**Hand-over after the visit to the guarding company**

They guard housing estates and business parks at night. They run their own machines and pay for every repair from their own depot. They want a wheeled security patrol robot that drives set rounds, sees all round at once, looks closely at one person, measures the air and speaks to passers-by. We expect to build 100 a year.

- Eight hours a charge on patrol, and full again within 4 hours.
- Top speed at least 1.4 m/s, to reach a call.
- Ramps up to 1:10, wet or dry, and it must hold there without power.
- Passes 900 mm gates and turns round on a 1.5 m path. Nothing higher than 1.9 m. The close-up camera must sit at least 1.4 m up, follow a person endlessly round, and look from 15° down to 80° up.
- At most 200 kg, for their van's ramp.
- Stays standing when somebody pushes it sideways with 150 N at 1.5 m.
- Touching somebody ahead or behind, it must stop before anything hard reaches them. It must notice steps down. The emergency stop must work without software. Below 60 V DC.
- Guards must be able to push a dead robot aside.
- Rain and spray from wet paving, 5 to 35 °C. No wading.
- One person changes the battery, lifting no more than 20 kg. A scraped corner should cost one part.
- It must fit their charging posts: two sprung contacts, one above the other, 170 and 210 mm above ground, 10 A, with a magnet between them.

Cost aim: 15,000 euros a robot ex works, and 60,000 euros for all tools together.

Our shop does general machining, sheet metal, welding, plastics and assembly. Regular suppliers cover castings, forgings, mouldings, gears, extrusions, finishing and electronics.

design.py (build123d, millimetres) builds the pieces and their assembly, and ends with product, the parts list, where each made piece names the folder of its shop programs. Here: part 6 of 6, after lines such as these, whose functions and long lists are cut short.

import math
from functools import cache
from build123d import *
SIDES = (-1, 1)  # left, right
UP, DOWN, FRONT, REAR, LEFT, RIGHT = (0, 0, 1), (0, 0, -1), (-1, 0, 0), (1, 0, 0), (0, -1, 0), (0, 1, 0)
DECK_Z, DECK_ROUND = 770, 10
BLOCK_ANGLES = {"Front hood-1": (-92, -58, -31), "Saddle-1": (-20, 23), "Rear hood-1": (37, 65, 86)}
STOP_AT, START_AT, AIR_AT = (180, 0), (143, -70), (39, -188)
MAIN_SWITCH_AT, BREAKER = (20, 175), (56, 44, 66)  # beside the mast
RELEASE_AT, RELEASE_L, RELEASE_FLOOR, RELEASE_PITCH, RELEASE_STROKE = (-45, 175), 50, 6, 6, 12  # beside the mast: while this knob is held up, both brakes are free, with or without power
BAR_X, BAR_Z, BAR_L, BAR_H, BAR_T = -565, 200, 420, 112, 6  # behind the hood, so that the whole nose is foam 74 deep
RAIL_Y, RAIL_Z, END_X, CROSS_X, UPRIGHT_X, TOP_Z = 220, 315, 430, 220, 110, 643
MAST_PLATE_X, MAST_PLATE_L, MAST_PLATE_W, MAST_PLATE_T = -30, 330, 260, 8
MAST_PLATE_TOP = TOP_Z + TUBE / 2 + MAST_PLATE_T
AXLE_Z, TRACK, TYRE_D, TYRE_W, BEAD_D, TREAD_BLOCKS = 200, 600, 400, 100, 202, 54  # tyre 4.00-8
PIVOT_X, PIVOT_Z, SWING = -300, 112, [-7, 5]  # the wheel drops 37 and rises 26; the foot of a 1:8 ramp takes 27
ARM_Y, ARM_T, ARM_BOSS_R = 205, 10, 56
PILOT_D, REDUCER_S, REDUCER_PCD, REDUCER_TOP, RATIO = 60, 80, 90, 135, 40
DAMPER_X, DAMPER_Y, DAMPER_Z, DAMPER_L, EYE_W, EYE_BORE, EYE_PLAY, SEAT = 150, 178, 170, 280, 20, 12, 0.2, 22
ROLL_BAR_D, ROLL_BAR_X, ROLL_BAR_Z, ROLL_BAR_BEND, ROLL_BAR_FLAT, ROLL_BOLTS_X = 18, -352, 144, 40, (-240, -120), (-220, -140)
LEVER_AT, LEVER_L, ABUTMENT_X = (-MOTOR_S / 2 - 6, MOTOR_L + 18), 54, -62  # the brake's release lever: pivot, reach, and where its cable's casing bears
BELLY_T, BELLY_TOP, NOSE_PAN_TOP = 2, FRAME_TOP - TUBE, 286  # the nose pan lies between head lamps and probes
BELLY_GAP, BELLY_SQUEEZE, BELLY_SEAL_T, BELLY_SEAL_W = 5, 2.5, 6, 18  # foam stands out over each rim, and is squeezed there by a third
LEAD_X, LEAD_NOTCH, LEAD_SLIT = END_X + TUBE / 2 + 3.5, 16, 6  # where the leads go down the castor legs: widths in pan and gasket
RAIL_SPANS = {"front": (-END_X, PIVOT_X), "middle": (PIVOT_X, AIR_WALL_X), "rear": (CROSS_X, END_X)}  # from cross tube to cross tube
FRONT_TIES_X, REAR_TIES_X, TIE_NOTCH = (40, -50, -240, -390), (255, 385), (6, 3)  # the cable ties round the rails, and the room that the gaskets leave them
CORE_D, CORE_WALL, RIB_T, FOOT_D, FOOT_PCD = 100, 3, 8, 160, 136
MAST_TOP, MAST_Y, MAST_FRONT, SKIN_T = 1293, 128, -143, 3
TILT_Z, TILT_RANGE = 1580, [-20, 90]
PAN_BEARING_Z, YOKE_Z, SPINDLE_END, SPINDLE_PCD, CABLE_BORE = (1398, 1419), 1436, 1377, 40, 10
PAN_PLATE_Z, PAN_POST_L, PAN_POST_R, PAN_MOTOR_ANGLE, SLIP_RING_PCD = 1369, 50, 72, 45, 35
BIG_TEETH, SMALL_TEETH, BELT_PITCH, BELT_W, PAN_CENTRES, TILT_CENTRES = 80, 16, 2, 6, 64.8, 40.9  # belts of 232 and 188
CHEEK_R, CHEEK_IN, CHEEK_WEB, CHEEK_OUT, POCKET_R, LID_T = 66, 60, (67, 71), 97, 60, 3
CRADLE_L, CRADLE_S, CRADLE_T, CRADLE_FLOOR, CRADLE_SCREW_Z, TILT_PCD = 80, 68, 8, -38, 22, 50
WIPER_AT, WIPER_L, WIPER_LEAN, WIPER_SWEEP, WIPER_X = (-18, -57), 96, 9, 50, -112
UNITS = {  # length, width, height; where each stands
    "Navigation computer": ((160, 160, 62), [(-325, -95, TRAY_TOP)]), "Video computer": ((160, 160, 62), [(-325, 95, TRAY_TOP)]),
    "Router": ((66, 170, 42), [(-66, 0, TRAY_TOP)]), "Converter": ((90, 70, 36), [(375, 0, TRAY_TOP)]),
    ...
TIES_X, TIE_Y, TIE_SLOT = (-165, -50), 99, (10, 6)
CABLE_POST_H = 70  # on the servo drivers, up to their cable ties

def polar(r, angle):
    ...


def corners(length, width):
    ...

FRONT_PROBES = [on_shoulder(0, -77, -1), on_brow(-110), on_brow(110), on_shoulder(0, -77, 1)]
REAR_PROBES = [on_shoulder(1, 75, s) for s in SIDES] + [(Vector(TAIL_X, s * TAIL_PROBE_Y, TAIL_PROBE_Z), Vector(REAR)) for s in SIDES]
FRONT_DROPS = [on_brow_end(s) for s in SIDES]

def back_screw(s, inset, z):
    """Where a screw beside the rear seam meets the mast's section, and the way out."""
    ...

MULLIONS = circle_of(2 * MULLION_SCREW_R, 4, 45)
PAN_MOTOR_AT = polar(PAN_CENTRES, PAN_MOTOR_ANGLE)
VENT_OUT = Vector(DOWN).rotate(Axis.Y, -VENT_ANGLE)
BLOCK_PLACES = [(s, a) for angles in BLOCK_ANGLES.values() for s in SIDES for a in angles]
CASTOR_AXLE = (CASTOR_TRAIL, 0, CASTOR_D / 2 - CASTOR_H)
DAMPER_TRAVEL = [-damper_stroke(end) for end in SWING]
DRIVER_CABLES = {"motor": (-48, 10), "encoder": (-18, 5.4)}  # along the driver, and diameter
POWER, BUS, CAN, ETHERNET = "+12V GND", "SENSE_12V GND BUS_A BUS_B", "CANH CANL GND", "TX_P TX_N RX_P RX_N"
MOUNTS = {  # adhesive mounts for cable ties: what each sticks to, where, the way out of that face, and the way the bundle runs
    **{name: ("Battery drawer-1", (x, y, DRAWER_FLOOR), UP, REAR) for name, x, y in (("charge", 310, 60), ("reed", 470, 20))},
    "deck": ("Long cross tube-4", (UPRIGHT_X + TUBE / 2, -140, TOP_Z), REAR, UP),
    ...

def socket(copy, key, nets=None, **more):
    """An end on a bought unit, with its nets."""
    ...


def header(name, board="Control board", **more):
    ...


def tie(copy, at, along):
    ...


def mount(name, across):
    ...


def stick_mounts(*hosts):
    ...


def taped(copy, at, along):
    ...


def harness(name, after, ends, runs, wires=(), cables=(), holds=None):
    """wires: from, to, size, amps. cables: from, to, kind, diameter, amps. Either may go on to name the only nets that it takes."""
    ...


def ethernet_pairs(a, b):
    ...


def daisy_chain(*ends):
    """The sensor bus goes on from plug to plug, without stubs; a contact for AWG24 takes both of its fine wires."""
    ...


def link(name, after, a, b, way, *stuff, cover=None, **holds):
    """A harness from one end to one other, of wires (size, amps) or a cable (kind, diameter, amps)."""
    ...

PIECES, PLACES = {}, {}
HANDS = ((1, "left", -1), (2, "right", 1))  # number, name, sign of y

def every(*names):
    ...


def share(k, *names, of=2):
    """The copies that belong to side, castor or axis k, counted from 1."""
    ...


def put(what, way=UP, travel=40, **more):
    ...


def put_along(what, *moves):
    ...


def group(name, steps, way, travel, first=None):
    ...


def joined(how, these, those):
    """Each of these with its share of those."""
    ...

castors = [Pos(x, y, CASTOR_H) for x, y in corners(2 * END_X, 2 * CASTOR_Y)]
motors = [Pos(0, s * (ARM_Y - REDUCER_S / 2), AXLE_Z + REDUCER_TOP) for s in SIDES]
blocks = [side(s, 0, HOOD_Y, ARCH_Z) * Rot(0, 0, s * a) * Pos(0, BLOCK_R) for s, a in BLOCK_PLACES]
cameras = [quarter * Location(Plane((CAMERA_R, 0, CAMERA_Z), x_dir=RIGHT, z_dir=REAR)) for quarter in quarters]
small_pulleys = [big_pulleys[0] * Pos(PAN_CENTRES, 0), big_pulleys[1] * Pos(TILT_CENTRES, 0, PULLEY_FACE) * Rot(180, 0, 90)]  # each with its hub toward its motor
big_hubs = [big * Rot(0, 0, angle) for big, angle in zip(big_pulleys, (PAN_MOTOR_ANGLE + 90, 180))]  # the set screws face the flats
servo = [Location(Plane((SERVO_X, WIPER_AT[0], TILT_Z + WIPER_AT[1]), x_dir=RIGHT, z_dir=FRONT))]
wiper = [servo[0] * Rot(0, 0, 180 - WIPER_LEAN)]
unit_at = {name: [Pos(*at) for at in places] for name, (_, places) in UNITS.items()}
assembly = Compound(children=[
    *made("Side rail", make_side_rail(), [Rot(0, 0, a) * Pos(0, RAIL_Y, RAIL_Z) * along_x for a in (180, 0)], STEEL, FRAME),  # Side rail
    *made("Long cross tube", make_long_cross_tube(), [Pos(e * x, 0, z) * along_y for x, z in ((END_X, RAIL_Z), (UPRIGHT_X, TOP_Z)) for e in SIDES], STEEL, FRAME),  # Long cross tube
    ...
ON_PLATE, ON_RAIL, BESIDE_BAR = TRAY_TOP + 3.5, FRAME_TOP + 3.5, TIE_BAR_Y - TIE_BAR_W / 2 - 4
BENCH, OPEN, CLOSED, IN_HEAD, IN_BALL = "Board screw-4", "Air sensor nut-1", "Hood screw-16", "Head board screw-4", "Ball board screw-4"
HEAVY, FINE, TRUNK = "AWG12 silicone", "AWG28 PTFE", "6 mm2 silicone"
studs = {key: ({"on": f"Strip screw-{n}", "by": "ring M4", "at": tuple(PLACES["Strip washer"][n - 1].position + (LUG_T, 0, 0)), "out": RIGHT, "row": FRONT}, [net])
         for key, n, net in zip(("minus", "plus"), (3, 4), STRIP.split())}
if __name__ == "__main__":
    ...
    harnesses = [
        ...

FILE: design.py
        link("right driver feed", BENCH, socket("Fuse block-1", "right"), socket("Servo driver-2", "power", "RIGHT- RIGHT+"), [100, (392, 110, 420)], HEAVY, 9.5),
        link("coil lead", BENCH, header("contactor"), socket("Contactor-1", "coil"), [85, (185, 58, 380)], "AWG24", 0.25),
        link("relay lead", BENCH, header("relay"), socket("Safety relay-1", "signals"), [85, (188, -53, 380)], "AWG22", 1.6),
        link("router lead", BENCH, header("router"), socket("Router-1", "power"), [70, (10, 18, 372)], "AWG22", 1.2),
        harness("strip lead", "Drawer screw-3", {"diode": socket("Charge diode-1", "in"), **studs},
                [["diode", 65, "fork", 90, (545, 76, 204), "plus"], ["fork", 58, (548, 68, 168), "minus"]],
                [("diode", key, "AWG14 silicone", 10) for key in studs], holds={"fork": {"at": (525, 76, 140), "along": (1, 0, 1)}}),
        harness("charge lead", "Battery screw-4", {"battery": socket("Battery-1", "charge"), "enable": socket("Battery-1", "enable"), "reed": socket("Dock sensor-1", "contact"), "diode": socket("Charge diode-1", "out")},
                [["battery", 195, (232, 60, 190), (262, 62, 120), "tie", 100, "diode"], ["enable", 210, (228, 36, 190), (262, 50, 118), "tie"],
                 ["tie", 170, (385, 26, 101), "floor", 140, (505, 8, 130), (515, 0, 180), "reed"]],
                [("battery", "diode", "AWG14 silicone", 10), ("enable", "reed", "AWG24", 0.01)], holds={"tie": mount("charge", 6.8), "floor": mount("reed", 2.5)}),
        harness("deck", OPEN, {"board": header("deck"), "stop": socket("Stop contacts-1", "contacts"), "start": socket("Start button-1", "contact"), "air": socket("Air sensor-1", "bus")},
                [{"via": ["board", 355, (121, -70, 380), (120, -108, 382), (124, -128, 425), "tie"], "cover": "braid"}, ["tie", 195, (150, -110, 685), (176, -30, 692), "stop"], ["tie", 130, (134, -110, 700), "start"], ["tie", 150, (85, -170, 690), "air"]],
                [("board", end, "AWG24", 0.25) for end in ("stop", "start", "air")], holds={"tie": mount("deck", 6)}),
        link("lidar cable", "Mast screw-6", socket("Lidar base-1", "network"), socket("Router-1", "lidar"), [260, (-66, 12, 768), (-58, 42, 728), (-70, 110, 700), "tie", 285, (-78, 100, 520)],
             "Cat5e patch cable", 4.5, 0.7, tie=mount("lidar", 4.5)),
        link("antenna cable", "Upper unit screw-4", socket("Satellite antenna-1", "signal"), socket("Router-1", "antenna"), [65, "tie", 290, (-108, 120, 510)],
             "coax RG174", 2.8, 0.02, tie=mount("antenna", 2.8)),
        link("inertial cable", "Upper unit screw-4", socket("Inertial unit-1", "signal"), socket("Navigation computer-1", "sensor"), [70, "tie", 325, (-140, -145, 450)],
             "USB cable", 3.5, 0.1, tie=mount("inertial", 3.5)),
        link("microphone cable", "Mast screw-6", socket("Microphone-1", "signal"), socket("Navigation computer-1", "microphone"),
             [175, (-105, -25, 1125), (-65, -25, 1105), "high", 320, (-66, -18, 880), "low", 190, (-55, -70, 695), "tie", 370, (-120, -70, 450)], "2x0.14 screened cable", 3, 0.01,
             high=taped("Mast tube-1", (*polar(52, 195), 1040), DOWN), low=taped("Mast tube-1", (*polar(52, 205), 735), DOWN), tie=mount("microphone", 3)),
        harness("mast", "Camera hub-1", {"board": header("mast"), "router": socket("Router-1", "mast"), "head": header("mast", "Head board"), "hub": socket("Camera hub-1", "mast")},
                [{"via": ["board", 345, (22, 0, 384), (-8, 4, 402), (-6, 8, 520), "foot"], "cover": "twisted"}, ["router", 285, (-40, 5, 530), "foot"], {"via": ["foot", 632, (14, 8, 720), (14, 8, 1230), "top"], "cover": "braid"},
                 {"via": ["top", 95, (-2, 6, 1312), (22, 4, 1312), "tie", 240, (74, -45, 1308), (54, -76, 1308), (18, -92, 1308), (-8, -66, 1308), (10, -40, 1314), "head"], "cover": "twisted"}, ["top", 45, "hub"]],
                [("board", "head", "AWG22", 2.5)], [("router", "hub", "Cat5e two-pair cable", 4, 0.1)],
                {"foot": tie("Mast plate-1", (0, BESIDE_BAR, MAST_PLATE_TOP - MAST_PLATE_T / 2), (1, 0, 2)), "top": tie("Mast cap-1", (0, BESIDE_BAR, MAST_TOP - RIB_T / 2), (-1, 0, 2)), "tie": mount("mast", 3.7)}),
        link("camera lead 1", "Camera hub-1", socket("Camera hub-1", 1), socket("Ring camera-1", "network"), [85, (14, 76, 1314), "tie", 95, (92, 18, 1314)], FINE, 0.15, cover="twisted", tie=mount("camera 1", 2.3)),
        link("camera lead 2", "Camera hub-1", socket("Camera hub-1", 2), socket("Ring camera-2", "network"), [55], FINE, 0.15, cover="twisted"),
        link("camera lead 3", "Camera hub-1", socket("Camera hub-1", 3), socket("Ring camera-3", "network"), [55], FINE, 0.15, cover="twisted"),
        link("camera lead 4", "Camera hub-1", socket("Camera hub-1", 4), socket("Ring camera-4", "network"), [85, (-76, -14, 1314), "tie", 95, (-18, -92, 1314)], FINE, 0.15, cover="twisted", tie=mount("camera 4", 2.3)),
        link("hub lead", "Camera hub-1", header("hub", "Head board"), socket("Camera hub-1", "power"), [220, (-30, -42, 1320), (-48, -68, 1322), (-76, -46, 1324), (-82, -16, 1326), (-66, 10, 1348)], "AWG24", 0.6),
        link("pan motor lead", IN_HEAD, header("pan motor", "Head board"), socket("Pan motor-1", "coils"), [115, (50, -42, 1328), (78, 0, 1330)], "AWG24", 0.65, cover="twisted"),
        link("pan home lead", IN_HEAD, header("pan home", "Head board"), socket("Home sensor-1", "signal", "+3V3 GND PAN_HOME"), [105, (-48, -42, 1336), (-57, -8, 1352), (-54, 0, 1371)], FINE, 0.01),
        harness("slip ring", IN_HEAD, {"ring": socket("Slip ring-1", "leads"), "board": header("slip ring", "Head board"), "hub": socket("Camera hub-1", "ball")},
                [["ring", 65, (-3, -16, 1326), "board"], ["ring", 220, (4, 6, 1322), (24, 36, 1314), (10, 72, 1324), (-18, 70, 1342), (-35, 46, 1350), "hub"]],
                [("board", "ring", FINE, 1.05)], ethernet_pairs("ring", "hub")),
        harness("yoke", IN_BALL, {"ring": socket("Slip ring rotor-1", "leads", pitch=0.3), "ball": header("slip ring", "Ball board", fitted_in_place=True), "motor": socket("Tilt motor-1", "coils", fitted_in_place=True),
                                  "home": socket("Home sensor-2", "signal", "+3V3 GND TILT_HOME", fitted_in_place=True)},
                [["ring", 45, "fork", 185, (0, -15, 1441.5), (0, -60, 1442), (0, -70, 1456), (0, -75, 1490), (2, -76, 1521), "left", 58, (37, -82, 1545), (44, -72, 1550), "loop",
                  135, (-15, -54, 1532), (-43, -44, 1564), "cradle", 65, (-24, -36, 1630), "ball"],
                 ["fork", 185, (0, 15, 1441.5), (0, 60, 1442), (0, 70, 1456), (2, 75, 1490), (4, 77, 1521), "right", 65, (41, 70, 1548), (37, 52, 1543), "motor"],
                 ["right", 105, (42, 80, 1560), (44, 78, 1590), (38, 76, 1613), "home"]],
                [("ring", "ball", FINE, 1.05, f"{POWER} WIPER IR"), ("ring", "motor", FINE, 0.5), ("ring", "home", FINE, 0.01)], ethernet_pairs("ring", "ball"),
                holds={"fork": {"at": (0, 0, YOKE_Z - 6), "along": UP}, "left": mount("left pocket", 3.3), "right": mount("right pocket", 2.6), "loop": mount("loop", 3.3), "cradle": mount("cradle", 3.3)}),
        link("zoom lead", IN_BALL, header("camera", "Ball board"), socket("Zoom camera-1", "network"), [90, (36, 0, 1634), (54, 0, 1610)], FINE, 0.45, cover="twisted"),
        link("heater lead", "@face", socket("Window heater-1", "lead"), header("heater", "Ball board"), [130, (-88, 2, 1608), (-70, 8, 1632), (-42, 13, 1644)], FINE, 0.17, cover="twisted"),
        link("wiper lead", "@face", socket("Wiper servo-1", "lead"), header("wiper", "Ball board"), [100, (-62, -25, 1530), (-70, -38, 1555), "tape", 90, (-45, -20, 1638)],
             "AWG26", 0.3, cover="bonded", tape=taped("Ball front-1", (-70, -36.6, TILT_Z + CRADLE_SCREW_Z), UP))]

    for k, hand, s in HANDS:
        computer, rail = ("Navigation computer-1", "Video computer-1")[k - 1], f"Side rail-{k}"
        plate_ends = {"supply": header(f"{hand} computer"), "power": socket(computer, "power"), "fan supply": header(f"{hand} fan"), "fan": socket(f"Fan-{k}", "power")}
        plate_runs = [["supply", 115, (8, s * 85, 372), "rear"], ["fan supply", 130, (2, s * 70, 378), "rear"], {"via": ["rear", 120, "front"], "cover": "spiral"},
                      ["front", 80, "power"], ["front", 115, (-205, s * 106, 342), (-220, s * 138, 345), "fan"]]
        plate_wires = [("supply", "power", "AWG20", 2.5), ("fan supply", "fan", "AWG24", 0.13)]
        front_ends = {"board": header(f"{hand} front"),
                      "side": socket(f"Side probe-{k}", "bus"), "corner": socket(f"Hood probe-{3 * k - 2}", "bus", after=CLOSED), "brow": socket(f"Hood probe-{k + 1}", "bus", after=CLOSED),
                      "drop": socket(f"Drop sensor-{k}", "bus", after=CLOSED), "lamp": socket(f"Head lamp-{k}", "power"), "speaker": socket(f"Speaker-{k}", "coil", f"{hand}_P {hand}_N".upper())}
        front_runs = [{"via": ["board", 205, (84, s * 120, 378), (84, s * 195, 345), "rail 1", 95, "rail 2", 200, (-90, s * 200, 340), (-135, s * 199, 340), (-200, s * 216, 336), "rail 3", 180, "rail 4"], "cover": "braid"},
                      ["rail 1", 180, (72, s * 226, 365), "upright", 180, (90, s * 230, 535), (98, s * 262, 545), (107, s * 288, 516), "speaker"],
                      *[{"via": way, "cover": "sleeve"} for way in (["rail 3", 240, (-275, s * 228, 380), (-266, s * 260, 435), "side"], ["rail 4", 160, (-450, s * 245, 335), "corner"],
                                                                    ["rail 4", 240, (-470, s * 185, 336), (-525, s * 115, 324), "brow"], ["rail 4", 210, (-470, s * 202, 338), (-535, s * 186, 331), "drop"])],
                      ["rail 4", 135, (-452, s * 220, 332), "leg"], {"via": ["leg", 110, (-458, s * 255, 232), "lamp"], "cover": "sleeve"}]
        front_holds = {**{f"rail {n}": tie(rail, (x, s * RAIL_Y, ON_RAIL), FRONT) for n, x in enumerate(FRONT_TIES_X, 1)},
                       "upright": tie(f"Upright-{k + 2}", (93, s * RAIL_Y, 480), UP), "leg": tie(f"Castor leg-{k}", (-447.5, s * RAIL_Y, 270), DOWN)}
        front_wires = [*daisy_chain("board", "corner", "drop", "brow", "side"), ("board", "lamp", "AWG24", 0.17), ("board", "speaker", "AWG24", 1)]
        rear_ends = {"board": header(f"{hand} rear"), "probe": socket(f"Hood probe-{k + 4}", "bus", after=CLOSED), "tail": socket(f"Hood probe-{k + 6}", "bus", after=CLOSED),
                     "drop": socket(f"Rear drop sensor-{k}", "bus"), "beacon": socket(f"Beacon strip-{k}", "power")}
        rear_runs = [{"via": ["board", 225, (160, s * 110, 378), (208, s * 160, 358), (222, s * 205, 342), "rail 1", 135, "rail 2"], "cover": "braid"},
                     ["rail 2", 150, (455, s * 240, 338), "probe"], ["rail 2", 335, (425, s * 222, 375), (390, s * 240, 490), "beacon"],
                     {"via": ["probe", 255, (482, s * 245, 345), (488, s * 140, 372), "tail"], "cover": "sleeve"},
                     ["tail", 240, (497, s * 108, 352), (470, s * 182, 346), (LEAD_X, s * RAIL_Y, BELLY_TOP + BELLY_SEAL_T), "leg", 175, (440, s * 245, 215), (415, s * 305, 215), "drop"]]
        front_cables, rear_cables = [], [("tail", "drop", "4x0.14 PUR sensor cable", 3.9, 0.1)]
        if hand == "right":
            rear_ends["edge"] = socket("Safety edge-1", "signal", after=CLOSED)
            rear_runs.append(["rail 2", 160, (450, 205, 340), (490, 180, 328), "edge"])
            rear_cables.append(("board", "edge", "2x0.14 PUR sensor cable", 3.5, 0.01))
        else:
            plate_ends |= {"board": header("data"), "data": socket(computer, "data")}
            plate_runs += [["board", 155, (0, -45, 384), (-14, -85, 358), "rear"], ["front", 90, "data"]]
            plate_wires.append(("board", "data", "AWG24", 1))
            front_ends["bumper"] = socket("Tape switch-1", "signal", after=CLOSED)
            front_holds["low"] = tie("Short cross tube-3", (-END_X, -140, 217.5), RIGHT)
            front_runs.append(["leg", 115, (-442, -185, 226), "low", 215, (-445, -60, 220), (-490, -6, 174), "bumper"])
            front_cables.append(("board", "bumper", "2x0.14 PUR sensor cable", 3.5, 0.01))
        posts = {name: tie(f"Servo driver-{k}", tuple(unit_at["Servo driver"][k - 1].position + (x, 0, UNITS["Servo driver"][0][2] + CABLE_POST_H)), UP) for name, (x, _) in DRIVER_CABLES.items()}
        harnesses += [
            harness(f"{hand} plate", BENCH, plate_ends, plate_runs, plate_wires,
                    holds={key: tie("Equipment plate-1", (x, s * TIE_Y, ON_PLATE), FRONT) for key, x in zip(("front", "rear"), TIES_X)}),
            harness(f"{hand} front", OPEN, front_ends, front_runs, front_wires, front_cables, front_holds),
            harness(f"{hand} rear", OPEN, rear_ends, rear_runs, [*daisy_chain("board", "probe", "tail"), ("board", "beacon", "AWG24", 0.25)], rear_cables,
                    holds={**{f"rail {n}": tie(rail, (x, s * RAIL_Y, ON_RAIL), REAR) for n, x in enumerate(REAR_TIES_X, 1)}, "leg": tie(f"Castor leg-{k + 2}", (447.5, s * RAIL_Y, 255), DOWN)}),
            link(f"{hand} patch cable", BENCH, socket("Router-1", hand), socket(computer, "network"), [110, (-172, s * 46, 364)], "Cat5e patch cable", 4.5, 0.1),
            link(f"{hand} driver bus", BENCH, header(f"{hand} driver"), socket(f"Servo driver-{k}", "bus"), [150, (174, s * 100, 378), (230, s * 138, 366)], "AWG22", 0.6, cover="twisted"),
            link(f"{hand} motor cable", f"Wheel screw-{4 * k}", socket(f"Motor stator-{k}", "power"), socket(f"Servo driver-{k}", "motor"),
                 [420, (160, s * 156, 565), "post", 56], "6x1.5 screened robot cable", DRIVER_CABLES["motor"][1], 10.5, post=posts["motor"]),
            link(f"{hand} encoder cable", f"Wheel screw-{4 * k}", socket(f"Motor encoder-{k}", "signal"), socket(f"Servo driver-{k}", "encoder"),
                 [480, (90, s * 170, 600), (250, s * 160, 575), "post", 62], "8x0.14 screened robot cable", DRIVER_CABLES["encoder"][1], 0.1, post=posts["encoder"]),
            link(f"{hand} pod lead", IN_BALL, header(f"{hand} lamp", "Ball board", fitted_in_place=True), socket(f"Pod lamp-{k}", "power"),
                 [180, (8, s * 34, 1630), (0, s * 45, 1605), (0, s * 46, 1584), (0, s * 60, 1580), (0, s * 114, 1580), "tie",
                  150, (42, s * 124, 1604), (0, s * 132, 1610), (-44, s * 127, 1588)], "AWG26", 0.17, cover="sleeve", tie=mount(f"pod {k}", 3))]
    bodies = {"frame": [],
              "yoke": every("Yoke half", "Yoke plug", "Yoke screw", "Pan spindle", "Slip ring rotor", "Tilt sleeve", "Tilt motor", "Tilt motor screw", "Tilt belt", "Cheek lid", "Lid screw",
                            "Eye ring", "Lid gasket", "Shaft seal")
              + share(1, "Head bearing inner", "Pulley spacer", "Large pulley", "Large pulley screw") + every("Pan magnet") + share(2, "Head bearing outer", "Home sensor"),
              "ball": every("Tilt shaft", "Cradle", "Tilt shaft screw", "Zoom camera", "Zoom screw", "Ball board", "Ball board screw", "Ball front", "Ball back", "Ball screw", "Window",
                            "Wiper servo", "Servo screw", "Pod bar", "Pod bar screw", "Pod", "Pod back", "Pod screw", "Pod lamp",
                            "Tilt magnet", "Lead grommet", "Ball gasket", "Wiper seal", "Counterweight", "Weight screw", "Stop pin", "Tilt dowel", "Eye seal", "Window heater", "Ball vent")
              + share(2, "Head bearing inner", "Pulley spacer", "Large pulley", "Large pulley screw"),
              "pan rotor": every("Pan motor shaft") + share(1, "Small pulley", "Small pulley screw"),
              "tilt rotor": every("Tilt motor shaft") + share(2, "Small pulley", "Small pulley screw"),
              "wiper": every("Wiper shaft", "Wiper arm", "Wiper blade", "Wiper cap", "Wiper screw"),
              "stop head": every("Stop head"), "switch knob": every("Switch knob"), "release knob": every("Release knob")}
    for body in bodies.values():
        body += [copy for copy, (host, *_) in zip(every("Tie mount"), MOUNTS.values()) if host in body]
    joints = [{"name": "pan", "type": "hinge", "on": "frame", "moves": "yoke", "at": (0, 0, YOKE_Z), "axis": UP},
              {"name": "tilt", "type": "hinge", "on": "yoke", "moves": "ball", "at": (0, 0, TILT_Z), "axis": RIGHT, "range": TILT_RANGE},
              {"name": "pan rotor", "type": "hinge", "on": "frame", "moves": "pan rotor", "at": (*PAN_MOTOR_AT, PAN_PLATE_Z), "axis": UP},
              {"name": "tilt rotor", "type": "hinge", "on": "yoke", "moves": "tilt rotor", "at": (0, CHEEK_WEB[0], TILT_Z - TILT_CENTRES), "axis": RIGHT},
              {"name": "wiper", "type": "hinge", "on": "ball", "moves": "wiper", "at": tuple(servo[0].position), "axis": FRONT, "range": [0, WIPER_SWEEP]},
              {"name": "stop", "type": "slide", "on": "frame", "moves": "stop head", "at": (*STOP_AT, DECK_Z), "axis": DOWN, "range": [0, 5], "holds_by": ["Stop head-1", "Stop collar-1"]},
              {"name": "main switch", "type": "hinge", "on": "frame", "moves": "switch knob", "at": (*MAIN_SWITCH_AT, DECK_Z), "axis": UP, "range": [0, 90], "holds_by": ["Switch knob-1", "Switch collar-1"]},
              {"name": "release", "type": "slide", "on": "frame", "moves": "release knob", "at": (*RELEASE_AT, DECK_Z), "axis": UP, "range": [0, RELEASE_STROKE], "holds_by": "hand"}]
    couples = [{"follows": f"{axis} rotor", "drive": axis, "between": [f"Small pulley-{k}", f"Large pulley-{k}"], "belt": f"{axis.capitalize()} belt-1"} for k, axis in ((1, "pan"), (2, "tilt"))]
    drives = [{"joint": "pan", "by": ["Pan motor-1", "Pan motor shaft-1"], "rated": 0.9, "peak": 1.2, "speed": 90},
              {"joint": "tilt", "by": ["Tilt motor-1", "Tilt motor shaft-1"], "rated": 0.45, "peak": 0.57, "speed": 60},
              {"joint": "wiper", "by": ["Wiper servo-1", "Wiper shaft-1"], "rated": 0.07, "peak": 0.2, "speed": 120}]
    stops, loops, wheels, cables = [], [], [], []
    springs = [{"copy": "Anti-roll bar-1", **{end: [f"{hand} arm", (ROLL_BOLTS_X[1], s * ARM_Y, ROLL_BAR_Z)] for end, (_, hand, s) in zip(("from", "to"), HANDS)}}]
    for k, hand, s in HANDS:
        arm, wheel, rotor, damper, damper_rod, lever = (f"{hand} {link}" for link in ("arm", "wheel", "rotor", "damper", "damper rod", "brake lever"))
        low, high = ((DAMPER_X, s * DAMPER_Y, DAMPER_Z + z) for z in (0, DAMPER_L))
        bodies[arm] = (share(k, "Swing arm", "Pivot sleeve", "Pivot bush", "Bearing housing", "Wheel bearing outer", "Outer spacer", "Reducer case", "Reducer screw",
                             "Motor stator", "Motor brake", "Motor encoder", "Motor screw", "Roll bar bolt", "Roll bar nut") + share(2 * k - 1, "Damper sleeve", "Damper screw", "Damper nut", of=4))
        bodies[wheel] = share(k, "Wheel shaft", "Wheel bearing inner", "Inner spacer", "Hub key", "Reducer key", "Reducer output", "Wheel hub", "Hub washer", "Hub lock washer", "Hub screw",
                              "Rim half", "Tyre", "Valve", "Rim bolt", "Rim nut", "Wheel screw")
        bodies[rotor], bodies[damper], bodies[damper_rod] = share(k, "Motor rotor", "Reducer input"), share(k, "Damper body", "Spring"), share(k, "Damper rod", "Damper seat")
        joints += [{"name": arm, "type": "hinge", "on": "frame", "moves": arm, "at": (PIVOT_X, s * DAMPER_Y, PIVOT_Z), "axis": LEFT, "range": SWING},
                   {"name": wheel, "type": "hinge", "on": arm, "moves": wheel, "at": (0, s * TRACK / 2, AXLE_Z), "axis": LEFT},
                   {"name": rotor, "type": "hinge", "on": arm, "moves": rotor, "at": tuple(motors[k - 1].position), "axis": UP},
                   {"name": damper, "type": "hinge", "on": "frame", "moves": damper, "at": high, "axis": LEFT},
                   {"name": damper_rod, "type": "slide", "on": damper, "moves": damper_rod, "at": low, "axis": UP, "range": DAMPER_TRAVEL}]
        loops.append({"between": [damper_rod, arm], "at": low, "axis": LEFT})
        stops += [{"joint": arm, "at": end, "between": share(k, "Damper rod", "Damper body")} for end in SWING]
        springs.append({"copy": f"Spring-{k}", "from": [damper_rod, (*low[:2], low[2] + SEAT)], "to": [damper, (*high[:2], high[2] - SEAT)]})
        couples.append({"follows": rotor, "drive": wheel, "ratio": s * RATIO, "between": share(k, "Reducer input", "Reducer output"), "unit": True})
        drives.append({"joint": wheel, "by": share(k, "Motor stator", "Motor rotor"), "rated": 45, "peak": 110, "speed": 450, "brake": True})
        wheels.append([wheel, f"Tyre-{k}"])
        pivot, nipple, abutment = (tuple(motors[k - 1].position + (x, 0, LEVER_AT[1] + z)) for x, z in ((LEVER_AT[0], 0), (LEVER_AT[0], LEVER_L), (ABUTMENT_X, LEVER_L)))
        bodies[lever] = share(k, "Brake lever")
        joints.append({"name": lever, "type": "hinge", "on": arm, "moves": lever, "at": pivot, "axis": LEFT})
        couples.append({"follows": lever, "drive": "release", "ratio": math.degrees(1 / LEVER_L), "cable": True})
        bends = {"left": [((-75, 130, 585), (-1, -2, -1)), ((-150, -90, 525), LEFT)], "right": [((-45, 179, 650), DOWN), ((-125, 172, 545), DOWN)]}[hand]
        casing = [["frame", (RELEASE_AT[0], RELEASE_AT[1] + s * RELEASE_PITCH / 2, DECK_Z - RELEASE_L), DOWN], *[["frame", *point] for point in bends], [arm, abutment, REAR]]
        cables += [{"d": 5, "finish": "black rubber", "through": casing},  # a Bowden cable's casing, and the wire in it
                   {"d": 1.5, "finish": "steel", "through": [["release knob", (*casing[0][1][:2], DECK_Z - RELEASE_L + RELEASE_FLOOR), DOWN], *casing, [lever, nipple, REAR]]}]
    bodies["left arm"] += every("Anti-roll bar")
    for k, castor in enumerate(castors, 1):
        fork, wheel = f"castor swivel {k}", f"castor wheel {k}"
        bodies[fork], bodies[wheel] = [f"Castor fork-{k}"], [f"Castor wheel-{k}"]
        joints += [{"name": fork, "type": "hinge", "on": "frame", "moves": fork, "at": tuple(castor.position), "axis": UP},
                   {"name": wheel, "type": "hinge", "on": fork, "moves": wheel, "at": tuple(castor.position + CASTOR_AXLE), "axis": LEFT}]
        wheels.append([wheel, f"Castor wheel-{k}"])

    # The frame is MIG-welded in a jig, and its seams are ground flush where the belly pans lie; the mast core is TIG-welded
    welds = [(f"Side rail-{k}", other) for k in (1, 2) for other in ("Long cross tube-1", "Long cross tube-2", "Short cross tube-1", "Short cross tube-2", "Short cross tube-4",
                                                                     f"Upright-{k}", f"Upright-{k + 2}", f"Pivot lug-{2 * k}")]
    welds += [(hoop, tube) for hoop in every("Hoop") for tube in every("Long cross tube")]
    welds += [(f"Bay half-{k}", other) for k in (1, 2) for other in ("Short cross tube-1", "Short cross tube-2", "Short cross tube-4", "Long cross tube-2", f"Pivot lug-{2 * k - 1}", "Bulkhead-1")] + [every("Bay half")]
    welds += [("Short cross tube-3", other) for other in ("Castor leg-1", "Castor leg-2", *every("Bumper stay"))]
    welds += [("Short cross tube-1", "Pivot lug-1"), ("Short cross tube-1", "Pivot lug-3"), ("Mast plate-1", "Long cross tube-3"), ("Mast plate-1", "Long cross tube-4")]
    shell_of = [shell for shell, angles in BLOCK_ANGLES.items() for _ in angles * 2]
    panels, probes, sleeves = every("Left panel", "Right panel"), every("Hood probe"), every("Probe sleeve")
    joins = [[a, b, "weld"] for a, b in welds] + [[block_copy, shell, "glue"] for block_copy, shell in zip(every("Hood block"), shell_of)]
    for how, these, those in (
            ("weld", "Castor leg", share(1, "Long cross tube")), ("weld", "Upright", share(2, "Long cross tube")), ("weld", "Castor pad", "Castor leg"),
            ("weld", "Damper lug", share(2, "Upright")), ("weld", "Dock bracket", ["Long cross tube-2"]),
            *[("weld", "Tail gusset", other) for other in ("Bay half", "Dock bracket", ["Long cross tube-2"])],
            ("weld", "Pivot sleeve", "Swing arm"), ("weld", every("Mast foot", "Mast rib", "Mast cap"), "Mast tube"),
            ("press", "Pivot bush", "Pivot sleeve"), ("press", "Wheel bearing inner", "Wheel shaft"),
            # Only the inner rings are pressed. The outer rings slide into their seats; in the head, retaining compound holds them there
            ("glue", share(1, "Head bearing outer"), "Head base"), ("glue", share(2, "Head bearing outer"), "Tilt sleeve"),
            ("press", share(1, "Head bearing inner"), "Pan spindle"), ("press", share(2, "Head bearing inner"), "Tilt shaft"),
            ("press", "Mast dowel", "Mast plate"), ("press", "Lidar pin", "Lidar post"), ("clamp", "Reducer input", "Motor rotor"),
            ("press", every("Battery nut", "Drawer nut", "Diode nut"), "Battery drawer"), ("press", "Pan seal", "Head base"), ("press", "Shaft seal", "Cheek lid"), ("press", "Stop pin", "Cradle"), ("glue", "Tilt dowel", "Cradle"),
            # The knurled inserts are melted in
            ("press", "Hood insert", "Hood block"), ("press", "Cover insert", "Cover boss"), ("press", "Lamp insert", "Lamp housing"), ("press", "Tab insert", every("Right tab", "Left tab")),
            # Foam seals, tie mounts, tape switch, window heater, beacon strips and camera hub stick by their own adhesive backs
            ("glue", every("Front seam tape", "Rear seam tape", "Mast gasket", "Lidar gasket"), "Saddle"), ("glue", "Mast seam tape", "Right cladding"), ("glue", "Mast cap tape", "Mast cap"),
            ("glue", "Lid gasket", "Yoke half"), ("glue", "Front gasket", "Front panel"), ("glue", "Ball gasket", "Ball back"), ("glue", "Wiper seal", "Wiper servo"),
            *[("glue", f"{place} gasket", f"{place} pan") for place in ("Nose", "Side", "Tail")], ("glue", "Guard tape", "Wheel guard"),
            *[("glue", f"{span.capitalize()} rail gasket", "Side rail") for span in RAIL_SPANS],
            ("glue", "Valve", "Tyre"),  # vulcanised to the inner tube
            ("glue", "Tie mount", [host for host, *_ in MOUNTS.values()]), ("glue", "Door gasket", "Battery door"), ("glue", "Fascia", "Front hood"), ("glue", "Bumper", "Bumper bar"), ("glue", "Tape switch", "Bumper"),
            ("press", every("Hood probe", "Drop sensor", "Side probe"), "Probe sleeve"),
            ("press", sleeves[:4] + sleeves[8:10], "Front hood"), ("press", sleeves[4:8], "Rear hood"), ("press", sleeves[10:], panels),
            ("glue", every("Dock sensor", "Strip sleeve"), "Charge block"), ("glue", "Upstand", "Saddle"),
            *[("glue", name, panels) for name in ("Side seam tape", "Cover boss", "Panel peg", "Speaker mesh", "Speaker ring", "Beacon strip", "Blue lens", "Red lens")],
            ("glue", "Head lamp", "Lamp housing"), ("glue", "Lamp lens", "Lamp housing"), ("glue", "Notch liner", "Visor"), ("press", "Liner grommet", "Notch liner"), ("press", "Peg grommet", "Hoop"),
            ("glue", "Left tab", "Left cladding"), ("glue", "Right tab", "Right cladding"), ("glue", "Microphone", "Front panel"),
            # Beads of silicone also close the panes to mullions and lenses, and bed the head base, the yoke's halves, the ball's screws and the pods' leads in the tilt shafts
            ("glue", "Ring pane", "Ring floor"), ("glue", "Camera hub", "Camera carrier"), ("glue", every("Pan magnet", "Tilt magnet"), "Large pulley"),
            # The slip ring's rotor is driven through a soft bead of silicone; the tilt sleeves cure in line, on the fitted shafts
            ("glue", "Home sensor", ["Pan plate-1", "Yoke half-2"]), ("glue", "Slip ring rotor", "Pan spindle"), ("glue", "Tilt sleeve", "Yoke half"), ("glue", "Pod back", "Pod"),
            ("glue", "Eye ring", "Yoke half"), ("glue", "Yoke plug", "Yoke half"), ("glue", "Lead grommet", "Tilt shaft"), ("glue", every("Window", "Eye seal"), "Ball front"), ("glue", "Window heater", "Window"), ("glue", "Pod lamp", "Pod"), ("glue", "Wiper blade", "Wiper arm")):
        joins += joined(how, these, those)

    def way_of(place, local=UP):
        return tuple((place * Pos(local)).position - place.position)

    def shell_steps(shell):
        """A shell with its blocks bonded in."""
        steps = [put(shell)]
        for n in (n for n, owner in enumerate(shell_of, 1) if owner == shell):
            steps += group(f"block {n}", [put(f"Hood block-{n}"), put(f"Hood insert-{n}", way_of(blocks[n - 1]))], way_of(blocks[n - 1], LEFT), 120)
        return steps

    def shell_screws(shell):
        return [put([copy for copy, owner, (t, _) in zip(every("Hood screw"), shell_of, BLOCK_PLACES) if owner == shell and t == s], (0, s, 0)) for s in SIDES]

    def belly_pan(place, n, *moves):
        """A pan with its gasket stuck on."""
        name = f"{place.lower()} pan {n}"
        return [{"group": name, "steps": [put(f"{place} pan-{n}"), put(f"{place} gasket-{n}")]}, put_along(["@" + name], *moves),
                put_along(share(n, f"{place} pan screw", of=len(PLACES[f"{place} pan"])), *[(0, 0, -40)] * (place == "Tail"), *moves)]

    def bearing(name, n):
        return [f"{name} inner-{n}", f"{name} outer-{n}"]

    order = [put("Side rail-1"), put(["Long cross tube-1", "Long cross tube-2", "Short cross tube-1", "Short cross tube-2", "Short cross tube-4"]), put("Side rail-2"),
             put("Upright"), put("Damper lug", REAR), put(share(2, "Long cross tube")), put("Mast plate"), put("Bay half-1", DOWN), put("Bay half-2", DOWN, 260),
             put("Bulkhead", FRONT, 100), put("Pivot lug", DOWN, 260), put("Castor leg", DOWN), put("Short cross tube-3", FRONT), put("Castor pad", DOWN),
             put("Bumper stay", FRONT), put("Dock bracket", REAR), put("Tail gusset"), put("Hoop-1", LEFT), put("Hoop-2", RIGHT), *stick_mounts(*every("Long cross tube")),
             put(share(1, "Castor guard"), FRONT, 220), put(share(2, "Castor guard"), REAR, 240), put("Castor guard screw"),
             *[step for n, (e, s) in enumerate(corners(2, 2), 1) for step in belly_pan("Side", n, (0, 0, -110), (-8 * e, 0, 0), (0, 160 * s, 0))],
             *[put(f"{span.capitalize()} rail gasket") for span in RAIL_SPANS],
             *[put(share(k, "Castor plate", "Castor fork", "Castor wheel", of=4), DOWN) for k in range(1, 5)], put("Castor screw", DOWN, 170),
             put("Drawer guide", REAR, 840), *[put(share(k, "Guide screw"), (0, s, 0)) for k, _, s in HANDS], put(every("Power gland", "Bus gland")), put(every("Gland nut", "Bus gland nut"), DOWN), put("Mast dowel"),
             *group("electrics", [put("Equipment plate"), put(every("Navigation computer", "Video computer", "Router", "Converter", "Servo driver", "Safety relay", "Contactor", "Fuse block")),
                                  put("Unit screw", UP, 130), *stick_mounts("Safety relay-1"),
                                  *[put(name, UP, 130) for name in ("Fan", "Fan screw", "Board post", "Control board", "Roof post", "Board screw")]], FRONT, 1100, first=(0, 0, 6)),
             put("Plate screw", UP, 60), put("Plate spacer", DOWN, 45), put("Plate nut", DOWN, 20), put(every("Satellite antenna", "Inertial unit")), put("Upper unit screw")]
    for k, hand, s in HANDS:
        out, back = (0, s, 0), (0, -s, 0)
        bolt_bar = [put(share(k, "Roll bar bolt"), out), put(share(k, "Roll bar nut"), back, 25)]  # the anti-roll bar goes in with the left drive
        order += group(f"{hand} drive", [
            put(f"Swing arm-{k}"), put(f"Pivot sleeve-{k}", back), put(f"Pivot bush-{2 * k - 1}", back), put(f"Pivot bush-{2 * k}", out),
            *group(f"{hand} cartridge", [put(f"Wheel shaft-{k}"), put(bearing("Wheel bearing", 2 * k - 1), out, 110), put(f"Inner spacer-{k}", out, 110), put(f"Outer spacer-{k}", out, 110),
                                         put(bearing("Wheel bearing", 2 * k), out, 110), put(f"Bearing housing-{k}", out, 110), put(share(k, "Hub key", "Reducer key"), (-s, 0, 0), 70)], out, 90),
            put(share(k, "Reducer case", "Reducer output", "Reducer input"), back, 110), put(share(k, "Reducer screw"), out, 130),
            put(share(k, "Motor stator", "Motor rotor", "Motor brake", "Brake lever", "Motor encoder")), put(share(k, "Motor screw"), UP, 170),
            put(f"Wheel hub-{k}", out, 60), put(f"Hub washer-{k}", out), put(f"Hub lock washer-{k}", out), put(f"Hub screw-{k}", out),
            *[put("Anti-roll bar"), *bolt_bar] * (s < 0)], DOWN, 500)
        order += [put(f"Pivot pin-{k}", out, 250), put(f"Pivot screw-{k}", back), *bolt_bar * (s > 0),
                  *group(f"{hand} strut", [put(share(k, "Damper body", "Damper rod")), put(f"Spring-{k}", DOWN, 280), put(f"Damper seat-{k}", FRONT, 60), put(share(k, "Damper sleeve"), out)], DOWN, 480),
                  put(share(k, "Damper screw"), out, 200), put(share(k, "Damper nut"), back, 25),
                  put(f"{hand.capitalize()} drive pan", DOWN, 260), put(share(k, "Drive pan screw"), DOWN),
                  *[put(share(k, name), out, 140) for name in ("Wheel guard", "Guard screw", "Guard tape")],
                  *group(f"{hand} tyre", [put(f"Rim half-{2 * k}"), put(share(k, "Tyre", "Valve"), back, 100), put(f"Rim half-{2 * k - 1}", back, 70),
                                          put(share(k, "Rim bolt"), out, 80), put(share(k, "Rim nut"), back, 60)], out, 120),
                  put(share(k, "Wheel screw"), out, 80),
                  *group(f"{hand} lamp", [put(f"Lamp housing-{k}"), put(share(k, "Lamp insert"), back, 60), put(f"Head lamp-{k}", (-1, s, 0)), put(f"Lamp lens-{k}", (-0.4, s, 0))], out, 80),
                  put(share(k, "Lamp screw"), back), put(f"Rear drop sensor-{k}", DOWN, 120), put(share(k, "Drop sensor screw"), out), put(share(k, "Peg grommet"), out)]
    order += [*group("saddle", [*shell_steps("Saddle-1"), put("Upstand"), put(every("Stop collar", "Stop head")), put("Start button", UP, 60),
                                put(every("Button nut")[:2], DOWN, 160), put("Stop contacts", DOWN, 160),
                                put("Front seam tape", FRONT), put("Rear seam tape", REAR), put(every("Mast gasket", "Lidar gasket"))], UP, 250), *shell_screws("Saddle-1"),
              *group("lidar", [put("Lidar post"), put("Lidar pin"), put(every("Lidar base", "Lidar window", "Lidar top")), put("Lidar washer", DOWN), put("Lidar screw", DOWN, 135)], UP, 160),
              put("Post screw", DOWN),
              *group("mast", [put("Mast tube"), put("Mast rib-2", UP, 150), put("Mast rib-1", DOWN, 240), put("Mast foot", DOWN), put("Mast cap"), put("Mast cap tape"),
                              *group("visor", [put("Visor"), put("Notch liner", DOWN)], FRONT, 200), put("Visor washer", DOWN, 220), put("Visor screw", DOWN, 220)], UP, 200),
              put("Mast screw", UP, 660), put_along(every("Liner grommet"), (4, 0, 0), (0.5, 0, 8), (15, 0, 0)),
              *group("ring", [put("Ring floor"), put("Mullion"), put("Sill screw", DOWN)], UP, 40), put("Camera carrier", UP, 140), put("Ring screw", UP, 140), *stick_mounts("Camera carrier-1"), put("Ring pane", UP, 140),
              *[step for n, camera in enumerate(cameras, 1) for step in (put(f"Ring camera-{n}", way_of(camera, DOWN)), put(share(n, "Module screw", of=4), way_of(camera, DOWN)))],
              put("Camera hub", UP, 140)]
    # The pan bearings are pressed on by their inner rings, with the bare spindle's flange on the anvil
    order += group("head", [
        put("Ring cap"), put("Head base"), put("Base screw"), put("Pan seal"),
        *group("spindle", [put("Pan spindle"), put(bearing("Head bearing", 2), DOWN, 60)], UP, 90), put(bearing("Head bearing", 1), DOWN),
        put("Pulley spacer-1", DOWN), *group("pan pulley", [put("Large pulley-1"), put("Pan magnet", DOWN)], DOWN, 40), put("Large pulley screw-1", way_of(big_hubs[0], REAR), 140), put("Pan post", DOWN, 60),
        *group("pan drive", [put("Pan plate"), put("Home sensor-1"), put(every("Pan motor", "Pan motor shaft"), DOWN), put("Pan motor screw"), put("Small pulley-1"),
                             put("Small pulley screw-1", way_of(small_pulleys[0], REAR))], DOWN, 40),
        put("Pan plate screw", DOWN, 60), {"put": ["Pan belt-1"], "in_place": "wound"}, put(every("Slip ring", "Slip ring rotor"), DOWN, 60), put("Slip ring screw", DOWN, 60),
        *[step for k, hand, _ in HANDS for step in group(f"{hand} cheek", [put(f"Yoke half-{k}"), put(f"Yoke plug-{k}", way_of(PLACES["Yoke plug"][k - 1], DOWN))], UP, 220)],
        put("Yoke screw", UP, 220), *stick_mounts(*every("Yoke half")),
        *[put(share(k, name), (0, -s, 0)) for k, _, s in HANDS for name in ("Tilt sleeve", "Eye ring", "Eye seal")],
        put(every("Tilt motor", "Tilt motor shaft"), LEFT), put("Tilt motor screw", RIGHT),
        *[step for k, hand, s in HANDS for step in group(f"{hand} stub", [put(f"Tilt shaft-{k}"), put(bearing("Head bearing", k + 2), (0, s, 0), 60), put(f"Lead grommet-{k}")], (0, -s, 0), 65)],
        *group("cradle", [put("Cradle"), put("Stop pin", RIGHT), *stick_mounts("Cradle-1")], UP, 120),
        *[put(share(k, name), (0, s, 0), 100) for k, _, s in HANDS for name in ("Tilt dowel", "Tilt shaft screw")],
        put("Home sensor-2", RIGHT), put("Zoom camera", UP, 110), put("Zoom screw", DOWN), put("Ball board", UP, 60), put("Ball board screw", UP, 60),
        put("Pulley spacer-2", RIGHT, 60), *group("tilt pulley", [put("Large pulley-2"), put("Tilt magnet", LEFT)], RIGHT, 60), put("Small pulley-2", RIGHT, 60),
        put("Large pulley screw-2", way_of(big_hubs[1], REAR), 10), put("Small pulley screw-2", way_of(small_pulleys[1], REAR), 10), {"put": ["Tilt belt-1"], "in_place": "wound"},
        *[step for k, _, s in HANDS for step in (*[put(share(k, name), (0, s, 0)) for name in ("Lid gasket", "Cheek lid", "Lid screw", "Shaft seal")],
                                                 put(f"Pod bar-{k}", (0, s, 0)), put(f"Pod bar screw-{k}", UP, 70), *stick_mounts(f"Pod bar-{k}"),
                                                 *group(f"pod {k}", [put(f"Pod-{k}"), put(f"Pod lamp-{k}", FRONT, 50), put(f"Pod back-{k}", (0, -s, 0))], (0, s, 0), 40), put(share(k, "Pod screw"), (0, s, 0), 70))],
        *group("face", [put("Ball front"), *group("servo", [put(every("Wiper servo", "Wiper shaft")), put("Wiper seal", FRONT)], REAR, 130), put("Servo screw", REAR, 110),
                        *group("window", [put("Window"), put("Window heater", REAR)], FRONT, 40)],
               (-1, 0, 0.27), 130, first=(-20, 0, 0)), put(share(1, "Ball screw"), FRONT, 100),
        *group("back", [put("Ball back"), put("Counterweight", FRONT, 70), put("Weight screw", FRONT, 80), put("Ball gasket", FRONT), put("Ball vent", VENT_OUT)], (1, 0, 0.27), 130, first=(20, 0, 0)),
        put(share(2, "Ball screw"), REAR, 100),
        *group("wiper", [put("Wiper arm"), put("Wiper blade", REAR)], FRONT, 40), put("Wiper cap", FRONT), put("Wiper screw", way_of(wiper[0], REAR)),
        put("Head board post", DOWN, 60), put("Head board", DOWN), put("Head board screw", DOWN)], UP, 120)
    order += [put_along([copy], (0, 0, 20), (2 * x, 2 * y, 0)) for copy, (x, y) in zip(every("Cap screw"), MULLIONS)]
    for k, hand, s in HANDS:
        tab = f"{hand.capitalize()} tab"
        order += [*group(f"{hand} cladding", [put(f"{hand.capitalize()} cladding"), put(tab, (0, -s, 0), 100), put(share(3 - k, "Tab insert"), FRONT), *[put("Mast seam tape", LEFT)] * (s > 0)], (0, s, 0), 200),
                  put(share(k, "Tab screw"), FRONT, 140), put(share(k, "Cladding screw"), back_screw(s, 0, 0)[1])]
    order += [*group("front panel", [put("Front panel"), put("Microphone", REAR), put("Front gasket", REAR)], FRONT, 120), put("Front panel screw", FRONT, 100),
              put("Air sensor", UP, 60), put_along(every("Air sensor nut"), (0, 0, -180), (0, -250, 0)),
              put_along(every("Board roof"), (0, 0, 70), (600, 0, 0)), put("Roof screw"),
              put(every("Release collar", "Release knob"), UP, 70), put(every("Switch collar", "Switch knob")),
              *[put_along([copy], (0, 0, -150), (0, 250, 0)) for copy in ("Release nut-1", "Button nut-3", "Breaker-1")],
              *belly_pan("Nose", 1, (-200, 0, 0)), *[step for n in (1, 2) for step in belly_pan("Tail", n, (200, 0, 0))],
              *group("battery", [put("Battery drawer"), put(every("Battery nut", "Diode nut"), DOWN), put("Drawer nut", FRONT), *stick_mounts("Battery drawer-1"),
                                 *[put(share(k, name), (0, way * s, 0)) for k, _, s in HANDS for name, way in (("Drawer runner", 1), ("Runner screw", -1))], put("Charge diode"), put("Diode screw"),
                                 *group("door", [put("Battery door"), put("Door gasket", FRONT),
                                                 *group("contacts", [put("Charge block"), put("Strip sleeve", FRONT), put("Charge strip", REAR), put("Strip screw", REAR, 50),
                                                                     put(share(1, "Strip washer"), FRONT), put("Strip nut", FRONT), put("Dock sensor", FRONT, 50)], REAR, 40),
                                                 put("Charge block screw", REAR)], REAR, 60),
                                 put("Drawer screw", REAR), put(share(2, "Strip washer"), FRONT), put("Terminal nut", FRONT), put("Battery", UP, 90), put("Battery screw", UP, 190)], REAR, 840),
              put("Door screw", REAR),
              *group("front hood", [*shell_steps("Front hood-1"), put("Fascia", FRONT, 80),
                                    *[put(copy, out) for probe, grip, (_, out) in zip(probes[:4] + every("Drop sensor"), sleeves[:4] + sleeves[8:10], FRONT_PROBES + FRONT_DROPS) for copy in (grip, probe)]], FRONT, 450),
              *shell_screws("Front hood-1"), *group("bumper", [put("Bumper bar"), put("Bumper", FRONT, 70), put("Tape switch", FRONT, 110)], FRONT, 70), put("Bumper screw", FRONT, 100),
              *group("rear hood", [*shell_steps("Rear hood-1"), *[put(copy, out) for probe, grip, (_, out) in zip(probes[4:], sleeves[4:8], REAR_PROBES) for copy in (grip, probe)],
                                   put("Safety edge", REAR), put("Edge screw", FRONT)], REAR, 400), *shell_screws("Rear hood-1")]
    for k, hand, s in HANDS:
        out, back = (0, s, 0), (0, -s, 0)
        order += [*group(f"{hand} panel", [put(panels[k - 1]), *[put(share(k, name), back) for name in ("Side seam tape", "Panel peg", "Speaker mesh", "Speaker ring", "Speaker", "Speaker screw")],
                                           put(sleeves[k + 9], out), put(f"Side probe-{k}", out),
                                           *[put(share(k, name), out) for name in ("Cover boss", "Cover insert", "Beacon strip", "Blue lens", "Red lens")]], out, 90),
                  *[put(share(k, name), out) for name in ("Panel screw", "Wheel cover", "Cover screw")]]

    product = {
        "name": "Wheeled security patrol robot", "yearly": 100, "pieces": PIECES, "bodies": bodies, "joins": joins, "joints": joints,
        "stops": stops, "loops": loops, "springs": springs, "couples": couples, "drives": drives, "cables": cables, "harnesses": harnesses, "order": order,
        "rolls": {"along": FRONT, "wheels": wheels},
        "show": [{"move": {"roll": 600}, "seconds": 1.5}, {"light": True, "seconds": 0.3}, {"move": {"pan": 90, "tilt": -15}, "seconds": 1},
                 {"move": {"pan": 200, "tilt": 60}, "seconds": 1.4}, {"move": {"wiper": WIPER_SWEEP}, "seconds": 0.5},
                 {"move": {"roll": 1300, "pan": 360, "tilt": 0, "wiper": 0}, "seconds": 1.8}],
        "spec": {"size": [1249, 774, 1700], "grams": 176000, "volts": 48, "watts": 168, "run_hours": 8, "hot": {"Window heater-1": 28},  # 8 K above the air keeps dew off the glass
                 "loads": [{"on": "Bumper bar-1", "newtons": 700, "way": REAR, "at": (BAR_X - BAR_T, 20, BAR_Z)}]}}  # all that the tyres can push
